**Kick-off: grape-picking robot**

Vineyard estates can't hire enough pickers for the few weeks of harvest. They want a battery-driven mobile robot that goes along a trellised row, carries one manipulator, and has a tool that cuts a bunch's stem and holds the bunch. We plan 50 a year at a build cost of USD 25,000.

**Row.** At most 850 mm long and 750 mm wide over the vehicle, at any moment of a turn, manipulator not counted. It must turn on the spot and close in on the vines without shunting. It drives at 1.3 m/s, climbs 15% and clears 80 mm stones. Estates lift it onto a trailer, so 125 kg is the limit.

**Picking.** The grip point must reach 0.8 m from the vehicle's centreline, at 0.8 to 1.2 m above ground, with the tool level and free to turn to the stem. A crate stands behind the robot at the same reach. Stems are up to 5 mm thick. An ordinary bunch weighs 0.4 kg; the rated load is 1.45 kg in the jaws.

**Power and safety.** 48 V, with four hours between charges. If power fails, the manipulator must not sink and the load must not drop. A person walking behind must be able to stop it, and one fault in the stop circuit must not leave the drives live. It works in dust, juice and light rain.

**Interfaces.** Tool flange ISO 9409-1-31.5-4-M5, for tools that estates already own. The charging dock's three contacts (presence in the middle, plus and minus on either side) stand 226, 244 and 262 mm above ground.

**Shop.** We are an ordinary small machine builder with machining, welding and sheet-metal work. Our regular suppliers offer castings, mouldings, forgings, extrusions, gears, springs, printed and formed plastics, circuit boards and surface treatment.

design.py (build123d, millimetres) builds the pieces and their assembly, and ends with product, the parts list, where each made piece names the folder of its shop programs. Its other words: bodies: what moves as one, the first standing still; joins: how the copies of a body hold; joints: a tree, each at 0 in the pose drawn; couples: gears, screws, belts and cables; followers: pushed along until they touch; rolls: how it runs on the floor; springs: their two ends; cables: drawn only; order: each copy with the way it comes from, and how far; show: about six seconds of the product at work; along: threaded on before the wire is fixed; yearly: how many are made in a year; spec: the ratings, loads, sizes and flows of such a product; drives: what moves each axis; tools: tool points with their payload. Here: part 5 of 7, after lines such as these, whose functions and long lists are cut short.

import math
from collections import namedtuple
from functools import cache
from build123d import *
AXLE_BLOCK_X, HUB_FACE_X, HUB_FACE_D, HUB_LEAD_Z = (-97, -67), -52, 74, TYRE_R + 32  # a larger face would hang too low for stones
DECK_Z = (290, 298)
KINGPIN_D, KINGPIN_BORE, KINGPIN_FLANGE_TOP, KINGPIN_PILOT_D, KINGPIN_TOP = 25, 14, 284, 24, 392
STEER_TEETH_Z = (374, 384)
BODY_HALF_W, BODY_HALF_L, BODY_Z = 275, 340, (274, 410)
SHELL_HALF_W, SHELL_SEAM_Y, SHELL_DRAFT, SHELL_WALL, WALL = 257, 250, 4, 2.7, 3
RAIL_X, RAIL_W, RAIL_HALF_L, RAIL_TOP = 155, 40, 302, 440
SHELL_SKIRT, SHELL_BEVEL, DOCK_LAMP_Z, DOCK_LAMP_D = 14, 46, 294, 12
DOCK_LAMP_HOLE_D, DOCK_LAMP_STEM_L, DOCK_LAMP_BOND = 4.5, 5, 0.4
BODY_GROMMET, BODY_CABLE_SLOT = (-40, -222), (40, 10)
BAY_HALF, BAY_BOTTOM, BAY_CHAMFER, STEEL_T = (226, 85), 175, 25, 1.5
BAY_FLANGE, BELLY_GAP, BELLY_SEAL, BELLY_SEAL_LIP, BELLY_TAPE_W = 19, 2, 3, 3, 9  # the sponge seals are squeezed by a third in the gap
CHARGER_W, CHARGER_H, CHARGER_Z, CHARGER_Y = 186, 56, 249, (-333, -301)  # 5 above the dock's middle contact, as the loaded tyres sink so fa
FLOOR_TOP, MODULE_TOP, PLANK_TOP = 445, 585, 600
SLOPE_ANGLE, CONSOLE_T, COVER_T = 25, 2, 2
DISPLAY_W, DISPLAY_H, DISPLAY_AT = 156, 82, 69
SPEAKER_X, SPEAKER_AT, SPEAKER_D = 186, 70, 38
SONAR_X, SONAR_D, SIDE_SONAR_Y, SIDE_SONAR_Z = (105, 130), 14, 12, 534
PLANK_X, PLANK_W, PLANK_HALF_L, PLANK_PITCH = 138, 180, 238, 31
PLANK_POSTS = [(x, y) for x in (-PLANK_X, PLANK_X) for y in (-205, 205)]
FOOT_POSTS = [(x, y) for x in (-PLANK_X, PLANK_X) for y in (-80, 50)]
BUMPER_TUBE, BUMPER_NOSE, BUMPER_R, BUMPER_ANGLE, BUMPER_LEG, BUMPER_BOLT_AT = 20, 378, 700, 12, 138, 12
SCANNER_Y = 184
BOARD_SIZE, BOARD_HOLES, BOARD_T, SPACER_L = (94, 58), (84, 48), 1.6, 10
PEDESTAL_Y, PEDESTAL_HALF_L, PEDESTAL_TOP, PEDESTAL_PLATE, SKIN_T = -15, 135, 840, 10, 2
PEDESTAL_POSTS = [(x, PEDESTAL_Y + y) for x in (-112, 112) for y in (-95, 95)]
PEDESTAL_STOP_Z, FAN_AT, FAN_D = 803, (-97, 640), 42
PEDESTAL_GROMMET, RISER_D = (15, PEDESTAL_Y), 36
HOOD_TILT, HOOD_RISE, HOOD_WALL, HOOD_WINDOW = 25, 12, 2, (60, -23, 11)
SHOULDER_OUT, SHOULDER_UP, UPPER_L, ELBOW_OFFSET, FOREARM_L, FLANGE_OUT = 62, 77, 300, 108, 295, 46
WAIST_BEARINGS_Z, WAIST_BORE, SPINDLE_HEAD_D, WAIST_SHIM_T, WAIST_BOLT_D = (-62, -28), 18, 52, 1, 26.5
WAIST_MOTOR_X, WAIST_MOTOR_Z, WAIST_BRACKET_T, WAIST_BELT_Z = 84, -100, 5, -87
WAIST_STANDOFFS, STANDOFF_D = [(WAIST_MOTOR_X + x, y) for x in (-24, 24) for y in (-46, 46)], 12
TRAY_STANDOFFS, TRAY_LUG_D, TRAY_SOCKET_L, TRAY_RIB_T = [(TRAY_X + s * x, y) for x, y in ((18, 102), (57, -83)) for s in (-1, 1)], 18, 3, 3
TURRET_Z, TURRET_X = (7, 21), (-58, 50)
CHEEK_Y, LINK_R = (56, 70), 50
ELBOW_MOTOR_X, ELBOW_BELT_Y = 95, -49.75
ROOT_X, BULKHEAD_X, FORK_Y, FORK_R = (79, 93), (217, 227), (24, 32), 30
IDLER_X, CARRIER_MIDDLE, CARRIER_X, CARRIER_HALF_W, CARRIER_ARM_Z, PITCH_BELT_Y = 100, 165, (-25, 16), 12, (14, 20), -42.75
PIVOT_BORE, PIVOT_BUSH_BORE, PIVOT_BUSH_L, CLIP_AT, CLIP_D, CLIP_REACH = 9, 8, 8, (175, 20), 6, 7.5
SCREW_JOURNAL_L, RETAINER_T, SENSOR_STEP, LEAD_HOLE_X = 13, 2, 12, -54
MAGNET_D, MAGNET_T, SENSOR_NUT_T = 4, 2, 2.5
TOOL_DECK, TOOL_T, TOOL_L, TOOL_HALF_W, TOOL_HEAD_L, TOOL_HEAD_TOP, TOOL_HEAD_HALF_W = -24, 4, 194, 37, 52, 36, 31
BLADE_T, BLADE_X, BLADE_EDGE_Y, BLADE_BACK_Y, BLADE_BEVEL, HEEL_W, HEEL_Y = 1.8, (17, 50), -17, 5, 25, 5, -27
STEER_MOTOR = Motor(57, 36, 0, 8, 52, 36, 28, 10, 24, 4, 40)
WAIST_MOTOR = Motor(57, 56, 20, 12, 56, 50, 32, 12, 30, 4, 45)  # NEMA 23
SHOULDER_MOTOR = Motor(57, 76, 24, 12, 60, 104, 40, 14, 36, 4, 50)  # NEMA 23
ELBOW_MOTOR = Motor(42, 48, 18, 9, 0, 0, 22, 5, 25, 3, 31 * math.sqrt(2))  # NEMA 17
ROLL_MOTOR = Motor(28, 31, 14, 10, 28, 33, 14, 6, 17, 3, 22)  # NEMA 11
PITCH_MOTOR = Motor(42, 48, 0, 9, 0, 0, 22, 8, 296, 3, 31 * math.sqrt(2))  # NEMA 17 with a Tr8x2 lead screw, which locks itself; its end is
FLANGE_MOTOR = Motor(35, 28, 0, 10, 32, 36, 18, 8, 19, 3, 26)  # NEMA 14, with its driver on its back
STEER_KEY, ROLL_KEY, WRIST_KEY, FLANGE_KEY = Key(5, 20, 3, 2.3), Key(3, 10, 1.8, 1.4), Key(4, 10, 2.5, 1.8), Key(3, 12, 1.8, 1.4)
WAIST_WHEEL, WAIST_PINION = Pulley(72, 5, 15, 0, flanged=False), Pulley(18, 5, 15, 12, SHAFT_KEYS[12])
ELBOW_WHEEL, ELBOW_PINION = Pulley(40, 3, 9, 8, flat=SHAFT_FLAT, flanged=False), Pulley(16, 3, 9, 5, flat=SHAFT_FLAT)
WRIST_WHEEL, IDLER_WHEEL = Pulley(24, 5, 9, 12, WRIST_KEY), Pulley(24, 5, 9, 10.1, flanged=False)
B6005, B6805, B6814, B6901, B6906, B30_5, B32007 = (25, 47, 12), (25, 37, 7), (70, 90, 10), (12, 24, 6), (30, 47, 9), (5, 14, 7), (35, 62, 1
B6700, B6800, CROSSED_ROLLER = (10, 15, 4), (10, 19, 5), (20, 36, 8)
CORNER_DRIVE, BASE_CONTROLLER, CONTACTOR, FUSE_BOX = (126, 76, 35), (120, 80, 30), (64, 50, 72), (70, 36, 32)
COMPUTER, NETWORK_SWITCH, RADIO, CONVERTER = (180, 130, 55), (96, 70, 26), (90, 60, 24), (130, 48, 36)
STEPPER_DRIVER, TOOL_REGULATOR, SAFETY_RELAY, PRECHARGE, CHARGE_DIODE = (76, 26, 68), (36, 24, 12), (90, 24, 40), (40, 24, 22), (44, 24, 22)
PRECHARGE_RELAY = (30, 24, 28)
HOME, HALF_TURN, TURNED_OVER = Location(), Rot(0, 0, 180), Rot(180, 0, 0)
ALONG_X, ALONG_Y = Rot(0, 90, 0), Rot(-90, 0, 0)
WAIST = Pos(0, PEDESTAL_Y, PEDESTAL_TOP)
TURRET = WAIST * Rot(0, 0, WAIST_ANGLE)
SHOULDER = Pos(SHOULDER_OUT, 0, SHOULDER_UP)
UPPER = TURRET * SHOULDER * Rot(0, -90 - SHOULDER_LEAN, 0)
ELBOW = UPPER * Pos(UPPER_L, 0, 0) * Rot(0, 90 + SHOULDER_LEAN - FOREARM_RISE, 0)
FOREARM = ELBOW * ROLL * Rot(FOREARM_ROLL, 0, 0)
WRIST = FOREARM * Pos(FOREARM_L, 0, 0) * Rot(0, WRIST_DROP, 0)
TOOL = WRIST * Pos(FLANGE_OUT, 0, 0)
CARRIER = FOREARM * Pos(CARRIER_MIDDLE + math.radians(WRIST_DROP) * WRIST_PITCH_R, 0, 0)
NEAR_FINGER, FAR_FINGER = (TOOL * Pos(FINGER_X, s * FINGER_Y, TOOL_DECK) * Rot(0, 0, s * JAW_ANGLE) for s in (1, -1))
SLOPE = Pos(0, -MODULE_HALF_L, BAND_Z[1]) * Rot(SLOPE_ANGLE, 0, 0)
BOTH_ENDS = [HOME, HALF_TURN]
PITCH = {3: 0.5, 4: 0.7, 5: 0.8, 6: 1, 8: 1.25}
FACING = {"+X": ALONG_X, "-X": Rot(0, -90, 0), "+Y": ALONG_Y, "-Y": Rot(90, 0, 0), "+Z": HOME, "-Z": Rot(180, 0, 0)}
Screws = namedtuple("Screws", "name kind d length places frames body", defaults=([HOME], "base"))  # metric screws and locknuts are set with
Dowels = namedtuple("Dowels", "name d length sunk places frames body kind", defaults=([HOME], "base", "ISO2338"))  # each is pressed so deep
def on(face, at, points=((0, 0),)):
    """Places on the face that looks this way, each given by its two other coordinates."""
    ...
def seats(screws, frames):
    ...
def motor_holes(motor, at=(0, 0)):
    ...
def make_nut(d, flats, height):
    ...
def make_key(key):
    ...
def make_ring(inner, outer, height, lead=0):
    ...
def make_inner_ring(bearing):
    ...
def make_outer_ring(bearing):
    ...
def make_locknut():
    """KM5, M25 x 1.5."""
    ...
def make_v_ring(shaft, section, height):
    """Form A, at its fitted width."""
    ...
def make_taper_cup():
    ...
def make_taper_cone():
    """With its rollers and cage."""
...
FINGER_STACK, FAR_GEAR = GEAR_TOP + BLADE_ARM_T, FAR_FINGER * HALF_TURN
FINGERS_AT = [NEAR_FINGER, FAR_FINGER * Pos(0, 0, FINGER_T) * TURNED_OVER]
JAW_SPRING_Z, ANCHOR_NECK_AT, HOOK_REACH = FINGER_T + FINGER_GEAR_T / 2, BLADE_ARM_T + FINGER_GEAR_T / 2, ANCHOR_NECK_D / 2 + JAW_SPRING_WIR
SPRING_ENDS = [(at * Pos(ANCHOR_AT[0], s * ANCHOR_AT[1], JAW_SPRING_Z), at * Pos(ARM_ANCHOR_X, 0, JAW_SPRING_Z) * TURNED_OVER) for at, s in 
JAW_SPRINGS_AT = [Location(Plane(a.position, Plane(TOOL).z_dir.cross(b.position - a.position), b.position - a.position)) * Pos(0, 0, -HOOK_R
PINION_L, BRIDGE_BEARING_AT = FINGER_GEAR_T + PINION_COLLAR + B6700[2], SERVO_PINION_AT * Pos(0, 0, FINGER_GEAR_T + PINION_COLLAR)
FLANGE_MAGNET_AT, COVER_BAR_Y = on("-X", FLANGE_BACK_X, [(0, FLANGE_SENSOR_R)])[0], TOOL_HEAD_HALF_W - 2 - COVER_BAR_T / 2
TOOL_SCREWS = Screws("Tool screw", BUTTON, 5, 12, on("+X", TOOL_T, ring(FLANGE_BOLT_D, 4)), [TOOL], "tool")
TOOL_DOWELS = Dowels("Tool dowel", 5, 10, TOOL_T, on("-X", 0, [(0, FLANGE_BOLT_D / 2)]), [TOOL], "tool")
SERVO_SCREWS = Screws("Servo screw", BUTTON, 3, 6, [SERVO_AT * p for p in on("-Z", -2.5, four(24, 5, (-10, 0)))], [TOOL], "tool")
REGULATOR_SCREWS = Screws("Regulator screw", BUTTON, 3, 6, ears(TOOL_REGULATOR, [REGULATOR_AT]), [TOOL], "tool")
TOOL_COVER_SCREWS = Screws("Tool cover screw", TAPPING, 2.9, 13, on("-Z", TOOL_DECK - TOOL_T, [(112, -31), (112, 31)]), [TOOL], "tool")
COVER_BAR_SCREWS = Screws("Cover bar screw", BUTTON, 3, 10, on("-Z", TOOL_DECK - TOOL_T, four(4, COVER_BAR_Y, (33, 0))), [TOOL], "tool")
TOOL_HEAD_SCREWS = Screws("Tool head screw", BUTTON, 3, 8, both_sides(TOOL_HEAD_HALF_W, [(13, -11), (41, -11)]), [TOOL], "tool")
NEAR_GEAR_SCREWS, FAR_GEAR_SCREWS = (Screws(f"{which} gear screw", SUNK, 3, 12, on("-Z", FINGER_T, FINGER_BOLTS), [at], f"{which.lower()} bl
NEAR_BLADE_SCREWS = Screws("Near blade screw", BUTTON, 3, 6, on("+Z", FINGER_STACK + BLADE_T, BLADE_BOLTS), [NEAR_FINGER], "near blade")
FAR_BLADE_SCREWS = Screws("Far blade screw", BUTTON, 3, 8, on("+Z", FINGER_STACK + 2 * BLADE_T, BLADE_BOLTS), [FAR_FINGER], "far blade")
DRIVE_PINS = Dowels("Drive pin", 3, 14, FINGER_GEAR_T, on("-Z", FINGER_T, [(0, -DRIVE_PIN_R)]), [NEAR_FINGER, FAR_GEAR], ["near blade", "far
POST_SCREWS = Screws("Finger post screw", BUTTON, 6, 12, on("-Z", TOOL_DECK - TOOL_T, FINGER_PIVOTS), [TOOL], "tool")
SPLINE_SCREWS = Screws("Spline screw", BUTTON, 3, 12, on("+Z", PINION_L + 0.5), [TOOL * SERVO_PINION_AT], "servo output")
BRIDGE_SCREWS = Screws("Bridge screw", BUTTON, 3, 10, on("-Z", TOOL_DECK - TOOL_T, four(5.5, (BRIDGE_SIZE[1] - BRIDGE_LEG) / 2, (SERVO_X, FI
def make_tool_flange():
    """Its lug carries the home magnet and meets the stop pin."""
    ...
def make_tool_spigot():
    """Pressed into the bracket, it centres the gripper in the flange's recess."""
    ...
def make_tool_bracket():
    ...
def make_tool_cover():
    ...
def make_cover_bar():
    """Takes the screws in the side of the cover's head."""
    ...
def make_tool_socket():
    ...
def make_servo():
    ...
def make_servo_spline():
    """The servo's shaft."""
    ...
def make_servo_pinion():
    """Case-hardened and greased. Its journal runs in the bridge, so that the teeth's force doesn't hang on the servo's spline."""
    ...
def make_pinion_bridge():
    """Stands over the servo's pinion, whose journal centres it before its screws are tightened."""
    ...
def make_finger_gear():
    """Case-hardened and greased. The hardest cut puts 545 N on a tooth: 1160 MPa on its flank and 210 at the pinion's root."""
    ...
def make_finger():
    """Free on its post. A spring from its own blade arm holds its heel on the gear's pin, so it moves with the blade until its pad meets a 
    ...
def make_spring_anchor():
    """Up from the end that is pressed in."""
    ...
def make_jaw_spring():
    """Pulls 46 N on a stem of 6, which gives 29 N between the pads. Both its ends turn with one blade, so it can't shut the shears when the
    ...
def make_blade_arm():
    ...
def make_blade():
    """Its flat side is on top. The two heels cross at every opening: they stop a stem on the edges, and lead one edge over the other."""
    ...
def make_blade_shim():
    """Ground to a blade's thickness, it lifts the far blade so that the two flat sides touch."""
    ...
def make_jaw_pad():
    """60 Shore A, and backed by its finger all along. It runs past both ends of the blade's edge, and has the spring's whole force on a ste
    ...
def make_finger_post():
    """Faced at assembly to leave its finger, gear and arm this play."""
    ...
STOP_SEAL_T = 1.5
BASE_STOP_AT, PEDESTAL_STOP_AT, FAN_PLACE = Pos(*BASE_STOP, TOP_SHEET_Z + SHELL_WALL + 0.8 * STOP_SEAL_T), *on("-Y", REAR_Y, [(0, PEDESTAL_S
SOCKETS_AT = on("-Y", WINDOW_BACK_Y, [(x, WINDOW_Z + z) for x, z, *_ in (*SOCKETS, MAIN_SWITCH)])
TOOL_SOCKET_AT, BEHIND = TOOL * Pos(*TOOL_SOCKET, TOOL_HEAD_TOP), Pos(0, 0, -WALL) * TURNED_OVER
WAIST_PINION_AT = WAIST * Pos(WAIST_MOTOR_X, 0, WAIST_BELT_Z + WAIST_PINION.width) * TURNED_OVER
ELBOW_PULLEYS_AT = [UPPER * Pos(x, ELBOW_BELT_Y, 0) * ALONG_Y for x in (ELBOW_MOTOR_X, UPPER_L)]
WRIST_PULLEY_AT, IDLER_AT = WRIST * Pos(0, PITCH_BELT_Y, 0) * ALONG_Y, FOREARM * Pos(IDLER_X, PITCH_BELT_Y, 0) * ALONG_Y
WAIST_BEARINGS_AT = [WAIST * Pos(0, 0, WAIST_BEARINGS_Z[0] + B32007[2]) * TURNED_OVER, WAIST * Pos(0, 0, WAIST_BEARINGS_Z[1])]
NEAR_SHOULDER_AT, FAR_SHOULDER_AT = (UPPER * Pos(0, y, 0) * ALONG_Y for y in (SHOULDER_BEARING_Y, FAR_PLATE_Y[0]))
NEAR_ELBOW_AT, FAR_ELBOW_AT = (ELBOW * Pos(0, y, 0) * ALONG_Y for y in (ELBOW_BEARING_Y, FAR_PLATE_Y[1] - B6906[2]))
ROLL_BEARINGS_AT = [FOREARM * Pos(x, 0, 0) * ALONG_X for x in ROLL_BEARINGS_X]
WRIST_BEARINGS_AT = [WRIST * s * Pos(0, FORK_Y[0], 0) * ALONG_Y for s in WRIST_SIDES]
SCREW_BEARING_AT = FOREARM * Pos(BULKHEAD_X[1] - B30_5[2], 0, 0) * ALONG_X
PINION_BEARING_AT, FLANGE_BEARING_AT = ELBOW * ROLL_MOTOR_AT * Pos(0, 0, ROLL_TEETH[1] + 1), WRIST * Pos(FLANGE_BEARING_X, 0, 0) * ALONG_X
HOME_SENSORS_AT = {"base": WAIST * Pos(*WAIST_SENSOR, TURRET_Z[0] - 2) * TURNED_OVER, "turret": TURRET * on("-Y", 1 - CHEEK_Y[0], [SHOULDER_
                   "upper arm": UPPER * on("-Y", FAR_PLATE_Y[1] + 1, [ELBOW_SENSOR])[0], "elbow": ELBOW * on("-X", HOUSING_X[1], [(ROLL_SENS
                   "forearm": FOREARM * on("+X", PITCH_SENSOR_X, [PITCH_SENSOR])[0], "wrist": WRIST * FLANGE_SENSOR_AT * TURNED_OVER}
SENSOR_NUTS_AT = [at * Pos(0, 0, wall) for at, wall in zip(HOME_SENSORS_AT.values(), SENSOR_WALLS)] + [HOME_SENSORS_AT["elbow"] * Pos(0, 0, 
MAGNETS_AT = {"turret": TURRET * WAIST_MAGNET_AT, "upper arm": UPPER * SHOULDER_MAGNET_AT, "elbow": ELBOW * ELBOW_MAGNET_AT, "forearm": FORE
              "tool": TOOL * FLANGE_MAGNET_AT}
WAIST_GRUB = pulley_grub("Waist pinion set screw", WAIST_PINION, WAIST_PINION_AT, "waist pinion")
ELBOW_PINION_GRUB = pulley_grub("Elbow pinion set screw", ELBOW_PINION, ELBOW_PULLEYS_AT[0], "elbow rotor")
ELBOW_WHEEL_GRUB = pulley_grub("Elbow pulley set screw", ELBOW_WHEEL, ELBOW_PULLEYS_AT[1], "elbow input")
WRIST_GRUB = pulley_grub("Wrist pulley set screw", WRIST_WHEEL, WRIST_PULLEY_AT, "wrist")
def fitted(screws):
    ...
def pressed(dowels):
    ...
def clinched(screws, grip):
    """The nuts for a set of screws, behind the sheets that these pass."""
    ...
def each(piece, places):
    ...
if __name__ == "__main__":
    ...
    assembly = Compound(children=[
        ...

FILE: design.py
        *each(make_ring(5.3, 10, BELLY_GAP), [at * Pos(0, 0, -STEEL_T) * TURNED_OVER for at in BELLY_SCREWS.places]),  # Belly spacer
        HOME * make_charger_bracket(),  # Charger bracket-1
        HOME * make_charging_block(),  # Charging block-1
        *each(make_charging_strip(), [Pos(0, STRIP_FACE_Y, z) for z in STRIPS_Z]),  # Charging strip
        *each(make_ring(0, 4, 20), on("+Y", STRIP_FACE_Y, STUDS)),  # Strip stud
        *each(make_nut(4, 7, 3.2), on("+Y", CHARGER_WEB_Y, STUDS)),  # Strip nut
        *each(make_unit(CORNER_DRIVE), DRIVES_AT),  # Corner drive
        CONTROLLER_AT * make_unit(BASE_CONTROLLER),  # Base controller-1
        *each(make_unit(CONTACTOR, False), CONTACTORS_AT),  # Contactor
        PRECHARGE_AT * make_unit(PRECHARGE, False),  # Precharge resistor-1
        PRECHARGE_RELAY_AT * make_unit(PRECHARGE_RELAY, False),  # Precharge relay-1
        CHARGE_DIODE_AT * make_unit(CHARGE_DIODE, False),  # Charge diode-1
        FUSES_AT[0] * make_unit(FUSE_BOX, False),  # Fuse box-1
        FUSES_AT[1] * make_unit(FUSE_BOX, False),  # Drive fuse box-1
        HOME * make_rear_shell(),  # Rear shell-1
        HALF_TURN * make_front_shell(),  # Front shell-1
        *each(make_shell_bracket(), SHELL_BRACKETS),  # Shell bracket
        HOME * make_window_frame(),  # Window frame-1
        HOME * make_connector_panel(),  # Connector panel-1
        SOCKETS_AT[0] * make_fitting(26, 31, 22, 6, square=True),  # Charging socket-1
        SOCKETS_AT[1] * make_fitting(16, 20, 18, 5),  # Service socket-1
        *each(make_fitting(8, 10, 14), SOCKETS_AT[2:4]),  # Status lamp
        SOCKETS_AT[4] * make_fitting(16, 19, 22, square=True),  # Main switch-1
        *each(make_fitting(16, 19, 22), CORNER_BUTTONS_AT),  # Push button
        SOCKETS_AT[0] * BEHIND * make_nut(26, 30, 4),  # Large panel nut-1
        *each(make_nut(16, 19, 4), [at * BEHIND for at in (SOCKETS_AT[1], SOCKETS_AT[4], *CORNER_BUTTONS_AT)]),  # Panel nut
        *each(make_nut(8, 10, 4), [SOCKETS_AT[2] * BEHIND, SOCKETS_AT[3] * BEHIND, TOOL_SOCKET_AT * Pos(0, 0, 1) * BEHIND]),  # Small panel nut
        Pos(*BODY_GROMMET, BODY_Z[1]) * make_oblong_grommet(*BODY_CABLE_SLOT, WALL),  # Body grommet-1
        *each(make_grommet(DECK_CABLE_D, DECK_Z[1] - DECK_Z[0]), on("+Z", DECK_Z[1], DECK_CABLE_HOLES)),  # Deck grommet
        Pos(0, CHARGER_CABLE_Y, DECK_Z[1]) * make_oblong_grommet(*CHARGER_CABLE_SLOT, DECK_Z[1] - DECK_Z[0]),  # Charger grommet-1
        *each(make_stop_button(), [BASE_STOP_AT, BAND_CENTRE, PEDESTAL_STOP_AT]),  # Stop button
        *each(make_nut(22, 26, 4), [at * Pos(0, 0, -t) * TURNED_OVER for at, t in ((BASE_STOP_AT, SHELL_WALL + 0.8 * STOP_SEAL_T), (BAND_CENTRE, WALL + 3), (PEDESTAL_STOP_AT, SKIN_T))]),  # Stop button nut
        BASE_STOP_AT * TURNED_OVER * make_ring(22.2, 27, STOP_SEAL_T),  # Stop button seal-1
        HOME * make_top_sheet(),  # Top sheet-1
        *each(make_side_panel(), BOTH_ENDS),  # Side panel
        *each(make_panel_bracket(), BOTH_ENDS),  # Panel bracket
        *each(make_panel_seal(), BOTH_ENDS),  # Panel seal
        *each(make_corner_lamp(), LAMPS_AT),  # Corner lamp
        DOCK_LAMP_AT * make_fitting(DOCK_LAMP_HOLE_D - 0.1, DOCK_LAMP_D, DOCK_LAMP_STEM_L, -1),  # Dock lamp-1
        *each(make_top_rail(), [e * Pos(RAIL_X, 0, 0) for e in BOTH_ENDS]),  # Top rail
        *fitted(POST_FOOT_SCREWS),  # Post foot screw
        *fitted(RAIL_SCREWS),  # Rail screw
        *fitted(DECK_UNIT_SCREWS),  # Deck unit screw
        *fitted(BAY_SCREWS),  # Bay screw
        *fitted(BELLY_SCREWS),  # Belly screw
        *fitted(BATTERY_SCREWS),  # Battery screw
        *fitted(DOOR_SCREWS),  # Door screw
        *fitted(CHARGER_BRACKET_SCREWS),  # Charger bracket screw
        *fitted(CHARGER_SCREWS),  # Charger screw
        *fitted(SHELL_SCREWS),  # Shell screw
        *fitted(WINDOW_SCREWS),  # Window screw
        *fitted(PANEL_SCREWS),  # Panel screw
        *clinched(CHARGER_SCREWS, CHARGER_Y[1] - CHARGER_Y[0] + 3),  # Charger nut
        *clinched(SHELL_SCREWS, DECK_Z[1] - DECK_Z[0] + 3),  # Shell nut
        *clinched(PANEL_SCREWS, DECK_Z[1] - DECK_Z[0] + 2),  # Side panel nut

        HOME * make_module_floor(),  # Module floor-1
        Pos(*BODY_GROMMET, FLOOR_TOP) * make_oblong_grommet(*BODY_CABLE_SLOT, FLOOR_TOP - RAIL_TOP),  # Floor grommet-1
        *each(make_module_post(), on("+Z", FLOOR_TOP, PLANK_POSTS + FOOT_POSTS)),  # Module post
        *each(make_bumper(), BOTH_ENDS),  # Bumper
        *each(make_tube_plug(), [e * leg * Pos(0, 0, BUMPER_LEG) for e in BOTH_ENDS for leg in BUMPER_LEGS]),  # Bumper plug
        *each(make_ring(5, 7, 11), [e * Pos(*p, FLOOR_TOP) for e in BOTH_ENDS for p in BUMPER_BOLTS]),  # Rivet nut
        COMPUTER_AT * make_unit(COMPUTER),  # Computer-1
        NETWORK_AT * make_unit(NETWORK_SWITCH, False),  # Network switch-1
        RADIO_AT * make_unit(RADIO, False),  # Radio-1
        CONVERTERS_AT[0] * make_unit(CONVERTER),  # Arm converter-1
        CONVERTERS_AT[1] * make_unit(CONVERTER),  # Logic converter-1
        SAFETY_RELAY_AT * make_unit(SAFETY_RELAY, False),  # Safety relay-1
        *each(make_nut(3, 5.5, SPACER_L), [at * Pos(*p) for at in (STOP_BOARD_AT, MOTION_BOARD_AT) for p in BOARD_POSTS]),  # Board spacer
        STOP_BOARD_AT * Pos(0, 0, SPACER_L) * make_stop_board(),  # Stop board-1
        *each(make_chin(), BOTH_ENDS),  # Chin
        *each(make_vent_screen(), BOTH_ENDS),  # Vent screen
        *each(make_shelf(), BOTH_ENDS),  # Shelf
        HOME * make_rear_band(),  # Rear band-1
        HALF_TURN * make_front_band(),  # Front band-1
        SLOPE * make_rear_console(),  # Rear console-1
        HALF_TURN * SLOPE * make_front_console(),  # Front console-1
        SLOPE * Pos(0, DISPLAY_AT, 0) * make_display(),  # Display-1
        *each(make_fitting(SPEAKER_D, 44, 14, 4), [e * SLOPE * Pos(*p, CONSOLE_T) for e in BOTH_ENDS for p in SPEAKERS]),  # Speaker
        *each(make_fitting(SONAR_D, 17, 12), [e * at for e in BOTH_ENDS for at in END_SONARS_AT + SIDE_SONARS_AT]),  # Sonar
        BAND_CENTRE * Pos(0, 0, -WALL) * make_button_plate(),  # Button plate-1
        *each(make_depth_camera(), [HALF_TURN * BAND_CENTRE * Pos(0, 0, -WALL), PEDESTAL_ENDS[1] * VINE_CAMERA_AT * Pos(0, 0, -HOOD_WALL)]),  # Depth camera
        *each(make_module_side(), BOTH_ENDS),  # Module side
        *each(make_pod_skin(), BOTH_ENDS),  # Pod skin
        *each(make_left_pod_guard(), BOTH_ENDS),  # Left pod guard
        *each(make_right_pod_guard(), BOTH_ENDS),  # Right pod guard
        *each(make_plank(), [Pos(s * PLANK_X, 0, 0) for s in (1, -1)]),  # Plank
        HOME * make_centre_strip(),  # Centre strip-1

        *each(make_roof_seal(), BOTH_ENDS),  # Roof seal
        Pos(0, SCANNER_Y, PLANK_TOP) * make_scanner(),  # Scanner-1
        *fitted(FLOOR_SCREWS),  # Floor screw
        *fitted(MODULE_POST_SCREWS),  # Module post screw
        *fitted(MODULE_UNIT_SCREWS),  # Module unit screw
        *fitted(STOP_SPACER_SCREWS),  # Stop spacer screw
        *fitted(STOP_BOARD_SCREWS),  # Stop board screw
        *fitted(BUMPER_SCREWS),  # Bumper screw
        *fitted(NOSE_SCREWS),  # Nose screw
        *fitted(POD_SCREWS),  # Side screw
        *fitted(VENT_SCREWS),  # Vent screw
        *clinched(NOSE_SCREWS, FLOOR_TOP - RAIL_TOP + COVER_T),  # Nose nut
        *clinched(POD_SCREWS, FLOOR_TOP - RAIL_TOP + COVER_T),  # Side nut
        *fitted(CONSOLE_SCREWS),  # Console screw
        *fitted(BAND_SCREWS),  # Band screw
        *fitted(PLANK_SCREWS),  # Plank screw
        *fitted(SCANNER_SCREWS),  # Scanner screw

        HOME * make_foot_plate(),  # Foot plate-1
        Pos(*PEDESTAL_GROMMET, FOOT_TOP) * make_grommet(RISER_D, PEDESTAL_PLATE + 3),  # Riser grommet-1
        *each(make_column(), on("+Z", FOOT_TOP, PEDESTAL_POSTS)),  # Column
        HOME * make_top_plate(),  # Top plate-1
        *each(make_unit(STEPPER_DRIVER), DRIVERS_AT),  # Stepper driver
        HOME * make_rear_skin(),  # Rear skin-1
        PEDESTAL_ENDS[1] * make_front_skin(),  # Front skin-1
        HOME * make_path_skin(),  # Path skin-1
        PEDESTAL_ENDS[1] * make_vine_skin(),  # Vine skin-1
        PEDESTAL_ENDS[1] * HOOD_AT * make_camera_hood(),  # Camera hood-1
        FAN_PLACE * make_fan(),  # Fan-1
        FAN_PLACE * Pos(0, 0, -SKIN_T) * TURNED_OVER * make_nut(FAN_D, 48, 4),  # Fan nut-1
        MOTION_BOARD_AT * Pos(0, 0, SPACER_L) * make_motion_board(),  # Motion board-1
        TERMINALS_AT * make_terminal_strip(),  # Terminal strip-1
        *fitted(FOOT_SCREWS),  # Foot screw
        *fitted(STRIP_SCREWS),  # Strip screw
        *fitted(COLUMN_FOOT_SCREWS),  # Column foot screw
        *fitted(COLUMN_TOP_SCREWS),  # Column top screw
        *fitted(DRIVER_SCREWS),  # Driver screw
        *fitted(FACE_SCREWS),  # Face screw
        *fitted(FLANK_SCREWS),  # Flank screw
        *fitted(FACE_UNIT_SCREWS),  # Face unit screw
        *fitted(MOTION_BOARD_SCREWS),  # Motion board screw
        *fitted(VINE_CAMERA_SCREWS),  # Camera screw

        WAIST * make_waist_housing(),  # Waist housing-1
        *each(make_taper_cup(), WAIST_BEARINGS_AT),  # Waist bearing cup
        *each(make_taper_cone(), WAIST_BEARINGS_AT),  # Waist bearing cone
        TURRET * make_waist_spindle(),  # Waist spindle-1
        TURRET * Pos(0, 0, TURRET_Z[0]) * TURNED_OVER * make_v_ring(SPINDLE_HEAD_D - 0.05, 5, TURRET_Z[0]),  # Waist seal-1
        TURRET * make_waist_shim(),  # Waist shim-1
        *each(make_ring(0, 4, WAIST_DOWEL_L, 0.4), [TURRET * at for at in on("+Z", SPINDLE_FOOT - WAIST_DOWEL_L / 2, WAIST_DOWELS)]),  # Waist dowel
        TURRET * make_waist_pulley(),  # Waist pulley-1
        WAIST * Pos(0, 0, WAIST_BELT_Z) * make_belt(WAIST_WHEEL, WAIST_PINION, WAIST_MOTOR_X),  # Waist belt-1
        WAIST_PINION_AT * make_pulley(WAIST_PINION),  # Waist pinion-1
        *each(make_waist_standoff(), [WAIST * at for at in on("+Z", STANDOFF_FOOT, WAIST_STANDOFFS + TRAY_STANDOFFS)]),  # Waist standoff
        WAIST * make_waist_bracket(),  # Waist bracket-1
        TURRET * make_cable_hub(),  # Cable hub-1
        WAIST * make_cable_tray(),  # Cable tray-1
        WAIST * WAIST_MOTOR_AT * make_gearbox(WAIST_MOTOR),  # Waist gearbox-1
        WAIST * WAIST_MOTOR_AT * make_output(WAIST_MOTOR),  # Waist output-1
        WAIST * WAIST_MOTOR_AT * make_stator(WAIST_MOTOR),  # Waist stator-1
        WAIST * WAIST_MOTOR_AT * make_rotor(WAIST_MOTOR),  # Waist rotor-1
        WAIST * WAIST_MOTOR_AT * make_brake(WAIST_MOTOR),  # Waist brake-1
        WAIST * WAIST_MOTOR_AT * make_encoder(WAIST_MOTOR),  # Waist encoder-1
        *each(make_home_sensor(), HOME_SENSORS_AT.values()),  # Home sensor
        *each(make_nut(5, 8, SENSOR_NUT_T), SENSOR_NUTS_AT),  # Sensor nut
        *each(make_ring(0, MAGNET_D, MAGNET_T, 0.15), [at * Pos(0, 0, -MAGNET_T) for at in MAGNETS_AT.values()]),  # Home magnet
        *fitted(WAIST_HOUSING_SCREWS),  # Waist housing screw
        *fitted(STANDOFF_TOP_SCREWS),  # Standoff top screw
        *fitted(STANDOFF_FOOT_SCREWS),  # Standoff foot screw
        *fitted(WAIST_MOTOR_SCREWS),  # Waist motor screw
        *fitted(WAIST_WHEEL_SCREWS),  # Waist pulley screw
        *fitted(WAIST_GRUB),  # Waist pinion set screw
        *pressed(WAIST_STOP_PINS),  # Waist stop pin

        TURRET * make_turret_plate(),  # Turret plate-1
        TURRET * Pos(0, 0, TURRET_Z[1]) * make_waist_gland(),  # Waist gland-1
        TURRET * make_near_cheek(),  # Near cheek-1
        TURRET * make_far_cheek(),  # Far cheek-1
        TURRET * on("+Y", -CHEEK_Y[1], [CHEEK_CABLE_HOLE])[0] * make_ring(12, 16.3, CHEEK_Y[1] - CHEEK_Y[0], 0.5),  # Cheek bush-1
        TURRET * SHOULDER * make_shoulder_cap(),  # Shoulder cap-1
        TURRET * SHOULDER * make_trunnion(),  # Trunnion-1
        TURRET * make_shoulder_cover(),  # Shoulder cover-1
        TURRET * SHOULDER * SHOULDER_MOTOR_AT * make_gearbox(SHOULDER_MOTOR),  # Shoulder gearbox-1
        UPPER * SHOULDER_MOTOR_AT * make_output(SHOULDER_MOTOR),  # Shoulder output-1
        TURRET * SHOULDER * SHOULDER_MOTOR_AT * make_stator(SHOULDER_MOTOR),  # Shoulder stator-1
        TURRET * SHOULDER * SHOULDER_MOTOR_AT * make_rotor(SHOULDER_MOTOR),  # Shoulder rotor-1
        TURRET * SHOULDER * SHOULDER_MOTOR_AT * make_brake(SHOULDER_MOTOR),  # Shoulder brake-1
        TURRET * SHOULDER * SHOULDER_MOTOR_AT * make_encoder(SHOULDER_MOTOR),  # Shoulder encoder-1
        NEAR_SHOULDER_AT * make_outer_ring(B6906),  # Near shoulder outer ring-1
        NEAR_SHOULDER_AT * make_inner_ring(B6906),  # Near shoulder inner ring-1
        FAR_SHOULDER_AT * make_outer_ring(B6814),  # Far shoulder outer ring-1
        FAR_SHOULDER_AT * make_inner_ring(B6814),  # Far shoulder inner ring-1
        *fitted(SPINDLE_SCREWS),  # Spindle screw
        *fitted(NEAR_CHEEK_SCREWS),  # Near cheek screw
        *fitted(FAR_CHEEK_SCREWS),  # Far cheek screw
        *fitted(CAP_SCREWS),  # Shoulder cap screw
        *fitted(TRUNNION_SCREWS),  # Trunnion screw
        *fitted(SHOULDER_MOTOR_SCREWS),  # Shoulder motor screw
        *fitted(SHOULDER_COVER_SCREWS),  # Shoulder cover screw
        *pressed(TURRET_STOP_PINS),  # Turret stop pin
        *pressed(CHEEK_DOWELS),  # Cheek dowel

        UPPER * make_near_plate(),  # Near plate-1
        UPPER * make_cable_comb(),  # Cable comb-1
        UPPER * make_far_plate(),  # Far plate-1
        UPPER * make_elbow_cap(),  # Elbow cap-1
        UPPER * make_top_web(),  # Top web-1
        UPPER * make_bottom_web(),  # Bottom web-1
        UPPER * make_shoulder_guard(),  # Shoulder guard-1
        UPPER * make_belt_cover(),  # Belt cover-1
        UPPER * make_trunnion_cover(),  # Trunnion cover-1
        *each(make_joint_hub(), [UPPER * at for at in HUBS_AT]),  # Joint hub
        UPPER * ELBOW_MOTOR_AT * make_stator(ELBOW_MOTOR),  # Elbow stator-1
        UPPER * ELBOW_MOTOR_AT * make_rotor(ELBOW_MOTOR),  # Elbow rotor-1
        UPPER * ELBOW_MOTOR_AT * make_brake(ELBOW_MOTOR),  # Elbow brake-1
        UPPER * ELBOW_MOTOR_AT * make_encoder(ELBOW_MOTOR),  # Elbow encoder-1
        ELBOW_PULLEYS_AT[0] * make_pulley(ELBOW_PINION),  # Elbow pinion-1
        ELBOW_PULLEYS_AT[1] * make_pulley(ELBOW_WHEEL),  # Elbow pulley-1
        ELBOW_PULLEYS_AT[0] * make_belt(ELBOW_PINION, ELBOW_WHEEL, UPPER_L - ELBOW_MOTOR_X),  # Elbow belt-1
        *fitted(NEAR_WEB_SCREWS),  # Near web screw
        *fitted(FAR_WEB_SCREWS),  # Far web screw
        *fitted(HUB_SCREWS),  # Hub screw
        *fitted(ELBOW_CAP_SCREWS),  # Elbow cap screw
        *pressed(TOP_WEB_DOWELS),  # Top web dowel
        *pressed(BOTTOM_WEB_DOWELS),  # Bottom web dowel
        *fitted(GUARD_SCREWS),  # Guard screw
        *fitted(ELBOW_MOTOR_SCREWS),  # Elbow motor screw
        *fitted(BELT_COVER_SCREWS),  # Belt cover screw
        *fitted(TRUNNION_COVER_SCREWS),  # Trunnion cover screw
        *fitted(ELBOW_PINION_GRUB),  # Elbow pinion set screw
        *fitted(ELBOW_WHEEL_GRUB),  # Elbow pulley set screw

        ELBOW * make_elbow_body(),  # Elbow body-1
        ELBOW * make_elbow_reducer(),  # Elbow reducer-1
        UPPER * Pos(UPPER_L, REDUCER_FACE_Y, 0) * ALONG_Y * make_elbow_output(),  # Elbow output-1
        UPPER * Pos(UPPER_L, 0, 0) * FACING["-Y"] * make_elbow_input(),  # Elbow input-1
        NEAR_ELBOW_AT * make_outer_ring(B6906),  # Near elbow outer ring-1
        NEAR_ELBOW_AT * make_inner_ring(B6906),  # Near elbow inner ring-1
        FAR_ELBOW_AT * make_outer_ring(B6906),  # Far elbow outer ring-1
        FAR_ELBOW_AT * make_inner_ring(B6906),  # Far elbow inner ring-1
        *each(make_outer_ring(B6805), ROLL_BEARINGS_AT),  # Roll bearing outer
        *each(make_inner_ring(B6805), ROLL_BEARINGS_AT),  # Roll bearing inner
        ROLL_BEARINGS_AT[0] * Pos(0, 0, B6805[2]) * make_roll_spacer(),  # Roll spacer-1
        ELBOW * make_roll_bracket(),  # Roll bracket-1
        ELBOW * ROLL_MOTOR_AT * make_gearbox(ROLL_MOTOR),  # Roll gearbox-1
        ELBOW * ROLL_PINION_AT * make_output(ROLL_MOTOR),  # Roll output-1
        ELBOW * ROLL_MOTOR_AT * make_stator(ROLL_MOTOR),  # Roll stator-1
        ELBOW * ROLL_MOTOR_AT * make_rotor(ROLL_MOTOR),  # Roll rotor-1
        ELBOW * ROLL_MOTOR_AT * make_brake(ROLL_MOTOR),  # Roll brake-1
        ELBOW * ROLL_MOTOR_AT * make_encoder(ROLL_MOTOR),  # Roll encoder-1
        ELBOW * ROLL_PINION_AT * make_roll_pinion(),  # Roll pinion-1
        ELBOW * make_pinion_support(),  # Pinion support-1
        PINION_BEARING_AT * make_outer_ring(B6800),  # Pinion bearing outer-1
        PINION_BEARING_AT * make_inner_ring(B6800),  # Pinion bearing inner-1
        ELBOW * make_elbow_cover(),  # Elbow cover-1
        ELBOW * make_front_cap(),  # Front cap-1
        *fitted(REDUCER_SCREWS),  # Reducer screw
        *fitted(ROLL_BRACKET_SCREWS),  # Roll bracket screw
        *fitted(ROLL_MOTOR_SCREWS),  # Roll motor screw
        *fitted(FRONT_CAP_SCREWS),  # Front cap screw
        *fitted(HOUSING_SCREWS),  # Housing screw
        *fitted(SUPPORT_SCREWS),  # Pinion support screw

        FOREARM * make_roll_shaft(),  # Roll shaft-1
        ROLL_BEARINGS_AT[0] * Pos(0, 0, B6805[2]) * make_roll_sleeve(),  # Roll sleeve-1
        FOREARM * ROLL_GEAR_AT * make_roll_gear(),  # Roll gear-1
        FOREARM * ROLL_KEY_AT * make_key(ROLL_KEY),  # Roll key-1
        FOREARM * Pos(ROLL_NUT_X, 0, 0) * FACING["-X"] * make_locknut(),  # Roll nut-1
        FOREARM * make_pitch_mount(),  # Pitch mount-1
        FOREARM * make_guard_tube(),  # Guard tube-1

        FOREARM * Pos(BULKHEAD_X[0], *BULKHEAD_CABLE_HOLE) * ALONG_X * make_ring(7, 10.3, BULKHEAD_X[1] - BULKHEAD_X[0], 0.5),  # Bulkhead bush-1
        FOREARM * PITCH_MOTOR_AT * make_stator(PITCH_MOTOR),  # Pitch stator-1
        FOREARM * PITCH_MOTOR_AT * make_rotor(PITCH_MOTOR),  # Pitch rotor-1
        FOREARM * PITCH_MOTOR_AT * make_encoder(PITCH_MOTOR),  # Pitch encoder-1
        FOREARM * make_forearm_root(),  # Forearm root-1
        FOREARM * make_bulkhead(),  # Bulkhead-1
        FOREARM * make_near_fork(),  # Near fork-1
        FOREARM * make_far_fork(),  # Far fork-1
        FOREARM * make_guide_rail(),  # Guide rail-1
        SCREW_BEARING_AT * make_outer_ring(B30_5),  # Screw bearing outer-1
        SCREW_BEARING_AT * make_inner_ring(B30_5),  # Screw bearing inner-1
        SCREW_BEARING_AT * Pos(0, 0, B30_5[2]) * make_screw_locknut(),  # Screw locknut-1
        FOREARM * make_bearing_retainer(),  # Bearing retainer-1
        FOREARM * make_cable_clip(),  # Cable clip-1
        CARRIER * make_carrier(),  # Carrier-1
        CARRIER * make_guide_block(),  # Guide block-1
        CARRIER * make_belt_clamp(),  # Belt clamp-1
        CARRIER * make_lead_nut(),  # Lead nut-1
        IDLER_AT * make_pulley(IDLER_WHEEL),  # Idler-1
        IDLER_AT * make_idler_stud(),  # Idler stud-1
        FOREARM * Pos(IDLER_X, -FORK_Y[0], 0) * ALONG_Y * Rot(0, 0, 90) * make_nut(6, 10, 5.2),  # Idler nut-1
        IDLER_AT * make_belt(IDLER_WHEEL, WRIST_WHEEL, FOREARM_L - IDLER_X),  # Wrist belt-1
        FOREARM * make_near_cover(),  # Near cover-1
        FOREARM * make_far_cover(),  # Far cover-1
        *fitted(ROOT_SCREWS),  # Root screw
        *fitted(NEAR_FORK_SCREWS),  # Near fork screw
        *fitted(FAR_FORK_SCREWS),  # Far fork screw
        *fitted(PITCH_MOTOR_SCREWS),  # Pitch motor screw
        *fitted(MOUNT_GRUBS),  # Mount set screw
        *fitted(NEAR_COVER_SCREWS),  # Near cover screw
        *fitted(FAR_COVER_SCREWS),  # Far cover screw
        *fitted(NUT_SCREWS),  # Lead nut screw
        *fitted(GUIDE_SCREWS),  # Guide screw
        *fitted(RETAINER_SCREWS),  # Retainer screw
        *fitted(CLIP_SCREWS),  # Cable clip screw
        *fitted(CARRIER_SCREWS),  # Carrier screw
        *fitted(CLAMP_SCREWS),  # Belt clamp screw
        *pressed(ROLL_STOP_PINS),  # Roll stop pin
        *pressed(ROOT_DOWELS),  # Root dowel
        *pressed(BULKHEAD_DOWELS),  # Bulkhead dowel

        WRIST * make_wrist_body(),  # Wrist body-1
        WRIST * make_flange_housing(),  # Flange housing-1
        FLANGE_BEARING_AT * make_outer_ring(CROSSED_ROLLER),  # Flange bearing outer-1
        FLANGE_BEARING_AT * make_inner_ring(CROSSED_ROLLER),  # Flange bearing inner-1
        FLANGE_BEARING_AT * TURNED_OVER * make_circlip(),  # Flange circlip-1
        WRIST * make_hollow_pivot(),  # Hollow pivot-1
        WRIST * on("+Y", PIVOT_FLANGE_Y + 0.3)[0] * make_ring(PIVOT_BUSH_BORE, PIVOT_BORE + 0.08, PIVOT_BUSH_L, 0.3),  # Pivot bush-1
        WRIST * HALF_TURN * make_wrist_pivot(),  # Wrist pivot-1
        *each(make_outer_ring(B6901), WRIST_BEARINGS_AT),  # Wrist bearing outer
        *each(make_inner_ring(B6901), WRIST_BEARINGS_AT),  # Wrist bearing inner
        WRIST * HALF_TURN * WRIST_KEY_AT * make_key(WRIST_KEY),  # Wrist key-1
        WRIST_PULLEY_AT * make_pulley(WRIST_WHEEL),  # Wrist pulley-1
        WRIST * FLANGE_MOTOR_AT * make_gearbox(FLANGE_MOTOR),  # Flange gearbox-1
        WRIST * FLANGE_MOTOR_AT * make_output(FLANGE_MOTOR),  # Flange output-1
        WRIST * FLANGE_MOTOR_AT * make_stator(FLANGE_MOTOR),  # Flange stator-1
        WRIST * FLANGE_MOTOR_AT * make_rotor(FLANGE_MOTOR),  # Flange rotor-1
        WRIST * FLANGE_MOTOR_AT * make_encoder(FLANGE_MOTOR),  # Flange encoder-1
        *fitted(PIVOT_SCREWS),  # Pivot screw
        *fitted(FLANGE_MOTOR_SCREWS),  # Flange motor screw
        *fitted(WRIST_GRUB),  # Wrist pulley set screw
        *fitted(FLANGE_HOUSING_SCREWS),  # Flange housing screw
        *pressed(FLANGE_STOP_PINS),  # Flange stop pin

        TOOL * make_tool_flange(),  # Tool flange-1
        TOOL * make_tool_bracket(),  # Tool bracket-1
        TOOL * make_tool_spigot(),  # Tool spigot-1
        *each(make_cover_bar(), [TOOL, TOOL * Pos(0, -2 * COVER_BAR_Y, 0)]),  # Cover bar
        TOOL * make_tool_cover(),  # Tool cover-1
        TOOL_SOCKET_AT * make_tool_socket(),  # Tool socket-1
        TOOL * REGULATOR_AT * make_unit(TOOL_REGULATOR, False),  # Tool regulator-1
        TOOL * SERVO_AT * make_servo(),  # Servo-1
        TOOL * SERVO_PINION_AT * make_servo_spline(),  # Servo spline-1
        TOOL * SERVO_PINION_AT * make_servo_pinion(),  # Servo pinion-1
        TOOL * SERVO_PINION_AT * Pos(0, 0, PINION_L) * make_ring(3.2, 7, 0.5),  # Spline washer-1
        TOOL * make_pinion_bridge(),  # Pinion bridge-1
        TOOL * BRIDGE_BEARING_AT * make_outer_ring(B6700),  # Bridge bearing outer-1
        TOOL * BRIDGE_BEARING_AT * make_inner_ring(B6700),  # Bridge bearing inner-1
        *each(make_finger_gear(), DRIVE_PINS.frames),  # Finger gear
        *each(make_blade_arm(), [NEAR_FINGER, FAR_FINGER]),  # Blade arm
        *each(make_finger(), FINGERS_AT),  # Finger
        *each(make_jaw_pad(), FINGERS_AT),  # Jaw pad
        *each(make_spring_anchor(), [at * Pos(0, 0, -ANCHOR_NECK_AT) for ends in SPRING_ENDS for at in ends]),  # Spring anchor
        *each(make_jaw_spring(), JAW_SPRINGS_AT),  # Jaw spring
        *each(make_blade(), [NEAR_FINGER * Pos(0, 0, FINGER_STACK), FAR_FINGER * Pos(0, 0, FINGER_STACK + 2 * BLADE_T) * TURNED_OVER]),  # Blade
        FAR_FINGER * Pos(0, 0, FINGER_STACK) * make_blade_shim(),  # Blade shim-1
        *each(make_finger_post(), [TOOL * at for at in on("+Z", TOOL_DECK, FINGER_PIVOTS)]),  # Finger post
        *fitted(POST_SCREWS),  # Finger post screw
        *fitted(SPLINE_SCREWS),  # Spline screw
        *fitted(BRIDGE_SCREWS),  # Bridge screw
        *pressed(DRIVE_PINS),  # Drive pin
        *pressed(TOOL_DOWELS),  # Tool dowel
        *fitted(COVER_BAR_SCREWS),  # Cover bar screw
        *fitted(TOOL_HEAD_SCREWS),  # Tool head screw
        *fitted(TOOL_SCREWS),  # Tool screw
        *fitted(SERVO_SCREWS),  # Servo screw
        *fitted(REGULATOR_SCREWS),  # Regulator screw
        *fitted(TOOL_COVER_SCREWS),  # Tool cover screw
        *fitted(NEAR_GEAR_SCREWS),  # Near gear screw
        *fitted(FAR_GEAR_SCREWS),  # Far gear screw
        *fitted(NEAR_BLADE_SCREWS),  # Near blade screw
        *fitted(FAR_BLADE_SCREWS),  # Far blade screw
    ])


# ---------------------------------------------------------------- parts list

AL, AL_SHEET, AL_PROFILE, STEEL, SHAFT, NYLON = "aluminium 6061-T6", "aluminium 5052-H32", "aluminium 6063-T6", "mild steel S235", "steel C45", "PA12"
GEAR_STEEL = "case-hardening steel 16MnCr5"
ARM_WHITE, WHITE, SILVER, BLACK, BARE, OILED = "#e3e1e8 paint", "#ececec paint", "#d2d3d8 paint", "#242226 paint", "aluminium", "blackened steel"
CORNER_NAMES = ["rear right", "rear left", "front right", "front left"]
CORNER_BODIES = ["leg", "wheel", "steering pinion", "steering rotor"]
Entry = namedtuple("Entry", "name count body entry")


def made(name, material, finish, count=1, body="base", **more):
    return Entry(name, count, body, {"folder": name.lower().replace(" ", "_"), "material": material, "finish": finish, **more})


def bought(name, sold_as, finish, grams=None, count=1, body="base", **more):
    return Entry(name, count, body, {"bought": sold_as, "finish": finish, **({"grams": grams} if grams else {}), **more})


def thread(d, place, length, male=False, pitch=None):
    """A thread that runs from a place down its z."""
    return {"male": male, "d": d, "pitch": pitch or PITCH[d], "from": point(place), "to": point(place, 0, 0, -length)}


def point(frame, *xyz):
    return [round(v, 3) for v in (frame * Pos(*xyz or (0, 0, 0))).position]


def way(frame, *xyz):
    return [round(v, 6) for v in (frame * Pos(*xyz)).position - frame.position]


def holes_of(screws, frames=(HOME,), start=0):
    return [thread(screws.d, at * Pos(0, 0, -start), screws.length - start + 2) for at in seats(screws, frames)]


def bearing(outer, inner, sold_as, count, outside, inside, grams=None):
    return [bought(outer, sold_as, "steel", grams and 0.65 * grams, count, outside), bought(inner, sold_as, "steel", grams and 0.35 * grams, count, inside)]


def motor(name, m, sold_as, grams, body, rotor, output=None, count=1, encoder="encoder"):
    """The parts of one bought motor; grams: motor, gearbox."""
    face = [thread(m.screw, at, 8 if m.gear_l else 6) for at in on("+Z", 0, motor_holes(m))]
    screw = [thread(m.shaft, Pos(0, 0, m.shaft_l - SCREW_JOURNAL_L), m.shaft_l - SCREW_JOURNAL_L - 4, True, 2), thread(B30_5[0], Pos(0, 0, m.shaft_l), SCREW_JOURNAL_L - B30_5[2] + 1, True, 0.5)] if m is PITCH_MOTOR else []
    parts = [bought(f"{name} stator", sold_as, "#1c1c1e paint", 0.72 * grams[0], count, body, threads=[] if m.gear_l else face),
             bought(f"{name} rotor", sold_as, "steel", 0.25 * grams[0] + 100 * bool(screw), count, rotor, threads=screw),
             bought(f"{name} {encoder}", sold_as, "black plastic", 0.03 * grams[0] + 10, count, body)]
    if m.gear_l:
        parts += [bought(f"{name} gearbox", sold_as, "steel", 0.8 * grams[1], count, body, threads=face), bought(f"{name} output", sold_as, "steel", 0.2 * grams[1], count, output)]
    return parts + [bought(f"{name} brake", sold_as, OILED, {57: 250, 42: 110, 28: 40}.get(m.side), count, body)] * bool(m.brake)


def pulley(name, p, grams, body, threads=None):
    d, hole = p.teeth * p.pitch / math.pi - 2, "keyed" if p.key else "D-shaped" if p.flat else "plain"
    return bought(name, f"timing pulley HTD {p.pitch}M, {p.teeth} teeth, for a {p.width} mm belt, {'with' if p.flanged else 'without'} flanges, {hole} bore", BARE, grams, 1, body, material=AL,
                  threads=threads or [thread(3, on("-X", -d / 2, [(0, p.width / 2)])[0], (d - p.bore) / 2 + p.flat)])


def key(name, k, count, body):
    return bought(name, f"parallel key DIN 6885 A {k.width}x{k.width}x{k.length}", "steel", None, count, body, material="steel")


def clinch_nuts(name, screws):
    return bought(name, "CLINCH M4", "zinc steel", None, len(screws.places) * len(screws.frames))


def rubber(name, sold_as, grams, count=1, body="base"):
    return bought(name, sold_as, "black rubber", grams, count, body, material="rubber EPDM")


HUB_MOTOR = "brushless hub motor 48 V 250 W with encoder, bearings, lip seal, spring-applied brake 6 N m, inboard face of 74, and tubeless pneumatic tyre 250 x 76 at 1.5 bar with its valve within the flank"
REDUCER = "planetary reducer 25:1, 56 mm, 25 N m, with input shaft"
TAPER_BEARING = "taper roller bearing 32007 X, 35 x 62 x 18, cup 14 wide"
SERVO = "CAN-bus servo 7.4 V 5 A 4.5 N m, steel gears, 25-tooth spline"
IDLER = "toothed idler HTD 5M, 24 teeth, without flanges, on a ball-bearing stud M6"
SCREW_MOTOR = "closed-loop stepper NEMA 17, 2 A 0.55 N m, with lead screw Tr8x2, machined end and flanged nut"
GUIDE = "miniature linear guide, size 12: long block on a rail of 120, tapped M4 from below"
NUT_FACE = Pos(0, 0, 4)
SCREW_SETS, DOWEL_SETS = ([v for v in list(globals().values()) if isinstance(v, kind)] for kind in (Screws, Dowels))
BLACK_SCREWS = [s.name for s in (CAP_SCREWS, HUB_SCREWS, ELBOW_CAP_SCREWS, HOUSING_SCREWS, PIVOT_SCREWS, TOOL_HEAD_SCREWS)]

PARTS = [
    made("Deck", AL, BARE), made("Steering housing", AL, BARE, 4), made("Steering spacer", AL, BARE, 4), made("Gear plate", AL, BARE, 4), made("Motor cup", NYLON, "#3c3c40 plastic", 4),
    made("Kingpin", SHAFT, "zinc steel", 4, "leg", threads=[thread(KINGPIN_D, Pos(0, 0, KINGPIN_TOP), KINGPIN_TOP - STEER_TEETH_Z[1], True, 1.5)]),
    made("Kingpin sleeve", SHAFT, "steel", 4, "leg"), made("Steering gear", SHAFT, OILED, 4, "leg"), made("Steering pinion", SHAFT, OILED, 4, "steering pinion"),
    made("Yoke", AL, BLACK, 4, "leg"), made("Leg plate", STEEL, "#3a362c paint", 8, "leg"), made("Axle block", AL, BLACK, 4, "leg"), made("Wheel ring", NYLON, WHITE, 4, "wheel"),
    *bearing("Kingpin bearing outer", "Kingpin bearing inner", "BEARING 6005", 8, "base", "leg"),
    bought("Kingpin seal", "V-ring seal V-30A", "black rubber", 4, 4, "leg", material="rubber NBR"),
    key("Steering key", STEER_KEY, 4, "leg"),
    bought("Encoder ring", "magnetic ring for an absolute encoder, 38 bore", "#3c3c40 plastic", 10, 4, "leg"),
    bought("Read head", "absolute encoder read head 5 V", "#1d5c2e plastic", 4, 4),
    bought("Kingpin nut", "locknut KM5 M25x1.5", "steel", 25, 4, "leg", threads=[thread(25, Pos(0, 0, 7), 7, pitch=1.5)]),
    *motor("Steering", STEER_MOTOR, "flat brushless servo 48 V 100 W 0.32 N m with encoder and planetary gearbox 30:1", (520, 450), "base", "steering rotor", "steering pinion", 4, "motor encoder"),
    bought("Hub stator", HUB_MOTOR, BLACK, 2300, 4, "leg", threads=[thread(16, on("-X", AXLE_BLOCK_X[0] - 10)[0], 14, True, 1.5)]),
    bought("Hub rotor", HUB_MOTOR, "#4a4246 paint", 1700, 4, "wheel"), bought("Axle nut", "ISO4035 M16x1.5", "zinc steel", None, 4, "leg"),
    bought("Tyre", HUB_MOTOR, "#38363c rubber", 750, 4, "wheel", material="rubber NR"),

    made("Body post", AL, BARE, 8), made("Battery bay", "steel DC01", BLACK), made("Battery door", AL_SHEET, "#8e8c88 paint", 2), made("Belly box", "steel DC01", "#3a362c paint"),
    made("Belly side", "steel DC01", "#3a362c paint", 2), bought("Belly spacer", f"spacer 5.3 x 10 x {BELLY_GAP}", "stainless steel", 0.9, 4, material="stainless steel 304"),
    bought("Belly edge seal", "edge seal of closed-cell EPDM foam for 1.5 sheet, cut to 670", "black rubber", 10, 2, material="foam"),
    bought("Belly end seal", "closed-cell EPDM foam tape 9 x 3, cut to 151", "black rubber", 1, 2, material="foam"),
    made("Charger bracket", STEEL, BLACK), made("Charging block", "acetal (POM)", "#34323c plastic"), made("Charging strip", "brass C260", "brass", 3),
    made("Rear shell", "ABS", SILVER), made("Front shell", "ABS", SILVER), made("Shell bracket", AL_SHEET, BARE, 4), made("Window frame", "ABS", "black plastic"),
    made("Connector panel", AL_SHEET, BLACK), made("Top sheet", AL_SHEET, SILVER),
    made("Side panel", "ABS", "#2e282c paint", 2), made("Panel bracket", AL_SHEET, BARE, 2), made("Top rail", AL_PROFILE, BLACK, 2),
    bought("Battery", "lithium iron phosphate pack 48 V 20 Ah with protection board and thermistor", "#55585e paint", 9500,
           threads=holes_of(BATTERY_SCREWS, start=STEEL_T) + holes_of(DOOR_SCREWS, BOTH_ENDS, 3)),
    bought("Strip stud", "STUD M4x20", "brass", None, 6), bought("Strip nut", "ISO4032 M4", "brass", None, 6),
    bought("Corner drive", "two-channel brushless drive 48 V 2 x 15 A, CAN, with brake output", BLACK, 380, 4),
    bought("Base controller", "vehicle controller 48 V, CAN, with dock relay", BARE, 300), bought("Contactor", "DC contactor 48 V 100 A, 24 V 0.4 A coil, with mirror contact", "black plastic", 420, 2),
    bought("Fuse box", "fuse box 58 V: 40 A main, 15 A, 10 A, 7.5 A", "black plastic", 90), bought("Charge diode", "ideal diode module 80 V 20 A", BARE, 40),
    bought("Drive fuse box", "fuse box 58 V: five outlets of 15 A", "black plastic", 90), bought("Precharge resistor", "cased wirewound resistor 4.7 ohm 50 W with thermal cut-out", BARE, 40),
    bought("Precharge relay", "DC relay 48 V 20 A, normally open, 24 V 0.1 A coil", "black plastic", 35),
    bought("Main switch", "latching switch M16, 48 V DC 10 A", "stainless steel", 16, threads=[thread(16, HOME, 22, True, 1)]), rubber("Panel seal", "sealing strip 6 x 7, 620 long", 30, 2),
    bought("Charging socket", "panel socket M26, 48 V 10 A, keyed", "#5a5854 paint", 35, threads=[thread(26, HOME, 22, True, 1)]),
    bought("Service socket", "panel socket M16, CAN, keyed", "#403e3c paint", 14, threads=[thread(16, HOME, 18, True, 1)]),
    bought("Status lamp", "panel lamp M8, 12 V", "chrome", 4, 2, threads=[thread(8, HOME, 14, True, 0.75)]),
    bought("Push button", "push button M16, 48 V 2 A", "stainless steel", 14, 2, threads=[thread(16, HOME, 22, True, 1)]),
    bought("Large panel nut", "knurled panel nut M26x1", "brass", 7, threads=[thread(26, NUT_FACE, 4, pitch=1)]),
    bought("Panel nut", "knurled panel nut M16x1", "brass", 3, 4, threads=[thread(16, NUT_FACE, 4, pitch=1)]),
    bought("Small panel nut", "knurled panel nut M8x0.75", "brass", 1, 3, ["base", "base", "tool"], threads=[thread(8, NUT_FACE, 4, pitch=0.75)]),
    rubber("Body grommet", "oblong grommet for a 44 x 14 slot in 3", 2), rubber("Charger grommet", "oblong grommet for a 30 x 14 slot in 8", 2), rubber("Deck grommet", "grommet for a 36 hole in 8", 4, 2),

    clinch_nuts("Charger nut", CHARGER_SCREWS), clinch_nuts("Shell nut", SHELL_SCREWS), clinch_nuts("Side panel nut", PANEL_SCREWS),
    bought("Stop button", "emergency stop button 22 mm, two NC contacts 24 V 3 A", "#d01828 plastic", 45, 3, threads=[thread(22, HOME, 16, True, 1)]),
    rubber("Stop button seal", "flat seal 22 x 27 x 1.5", 0.4),
    bought("Stop button nut", "panel nut M22x1", "black plastic", 2, 3, threads=[thread(22, NUT_FACE, 4, pitch=1)]),
    bought("Corner lamp", "LED marker strip 12 V 0.5 W", "#e8e8e0 plastic", 2, 4), bought("Dock lamp", "LED marker dot 12 V 0.2 W", "#e04858 plastic", 1),

    made("Module floor", AL_SHEET, "#c8c4b4 paint"), made("Module post", AL, BARE, 8), made("Bumper", STEEL, BLACK, 2), made("Stop board", "FR4", "green"),
    made("Chin", AL_SHEET, WHITE, 2), made("Shelf", AL_SHEET, WHITE, 2), made("Rear band", AL_SHEET, WHITE), made("Front band", AL_SHEET, WHITE),
    made("Rear console", AL_SHEET, WHITE), made("Front console", AL_SHEET, WHITE),
    made("Button plate", AL_SHEET, BARE), made("Module side", AL_SHEET, WHITE, 2), made("Pod skin", AL_SHEET, WHITE, 2), made("Left pod guard", NYLON, BLACK, 2), made("Right pod guard", NYLON, BLACK, 2),
    made("Plank", AL_PROFILE, BARE, 2), made("Centre strip", AL_SHEET, WHITE), made("Vent screen", AL_SHEET, BLACK, 2), rubber("Roof seal", "sealing strip 2.4 x 5, 470 long", 6, 2),
    clinch_nuts("Nose nut", NOSE_SCREWS), clinch_nuts("Side nut", POD_SCREWS), rubber("Floor grommet", "oblong grommet for a 44 x 14 slot in 5", 3),
    bought("Rivet nut", "flush rivet nut M5", "zinc steel", 1.5, 6, material="steel", threads=[thread(5, Pos(0, 0, 11), 11)]),
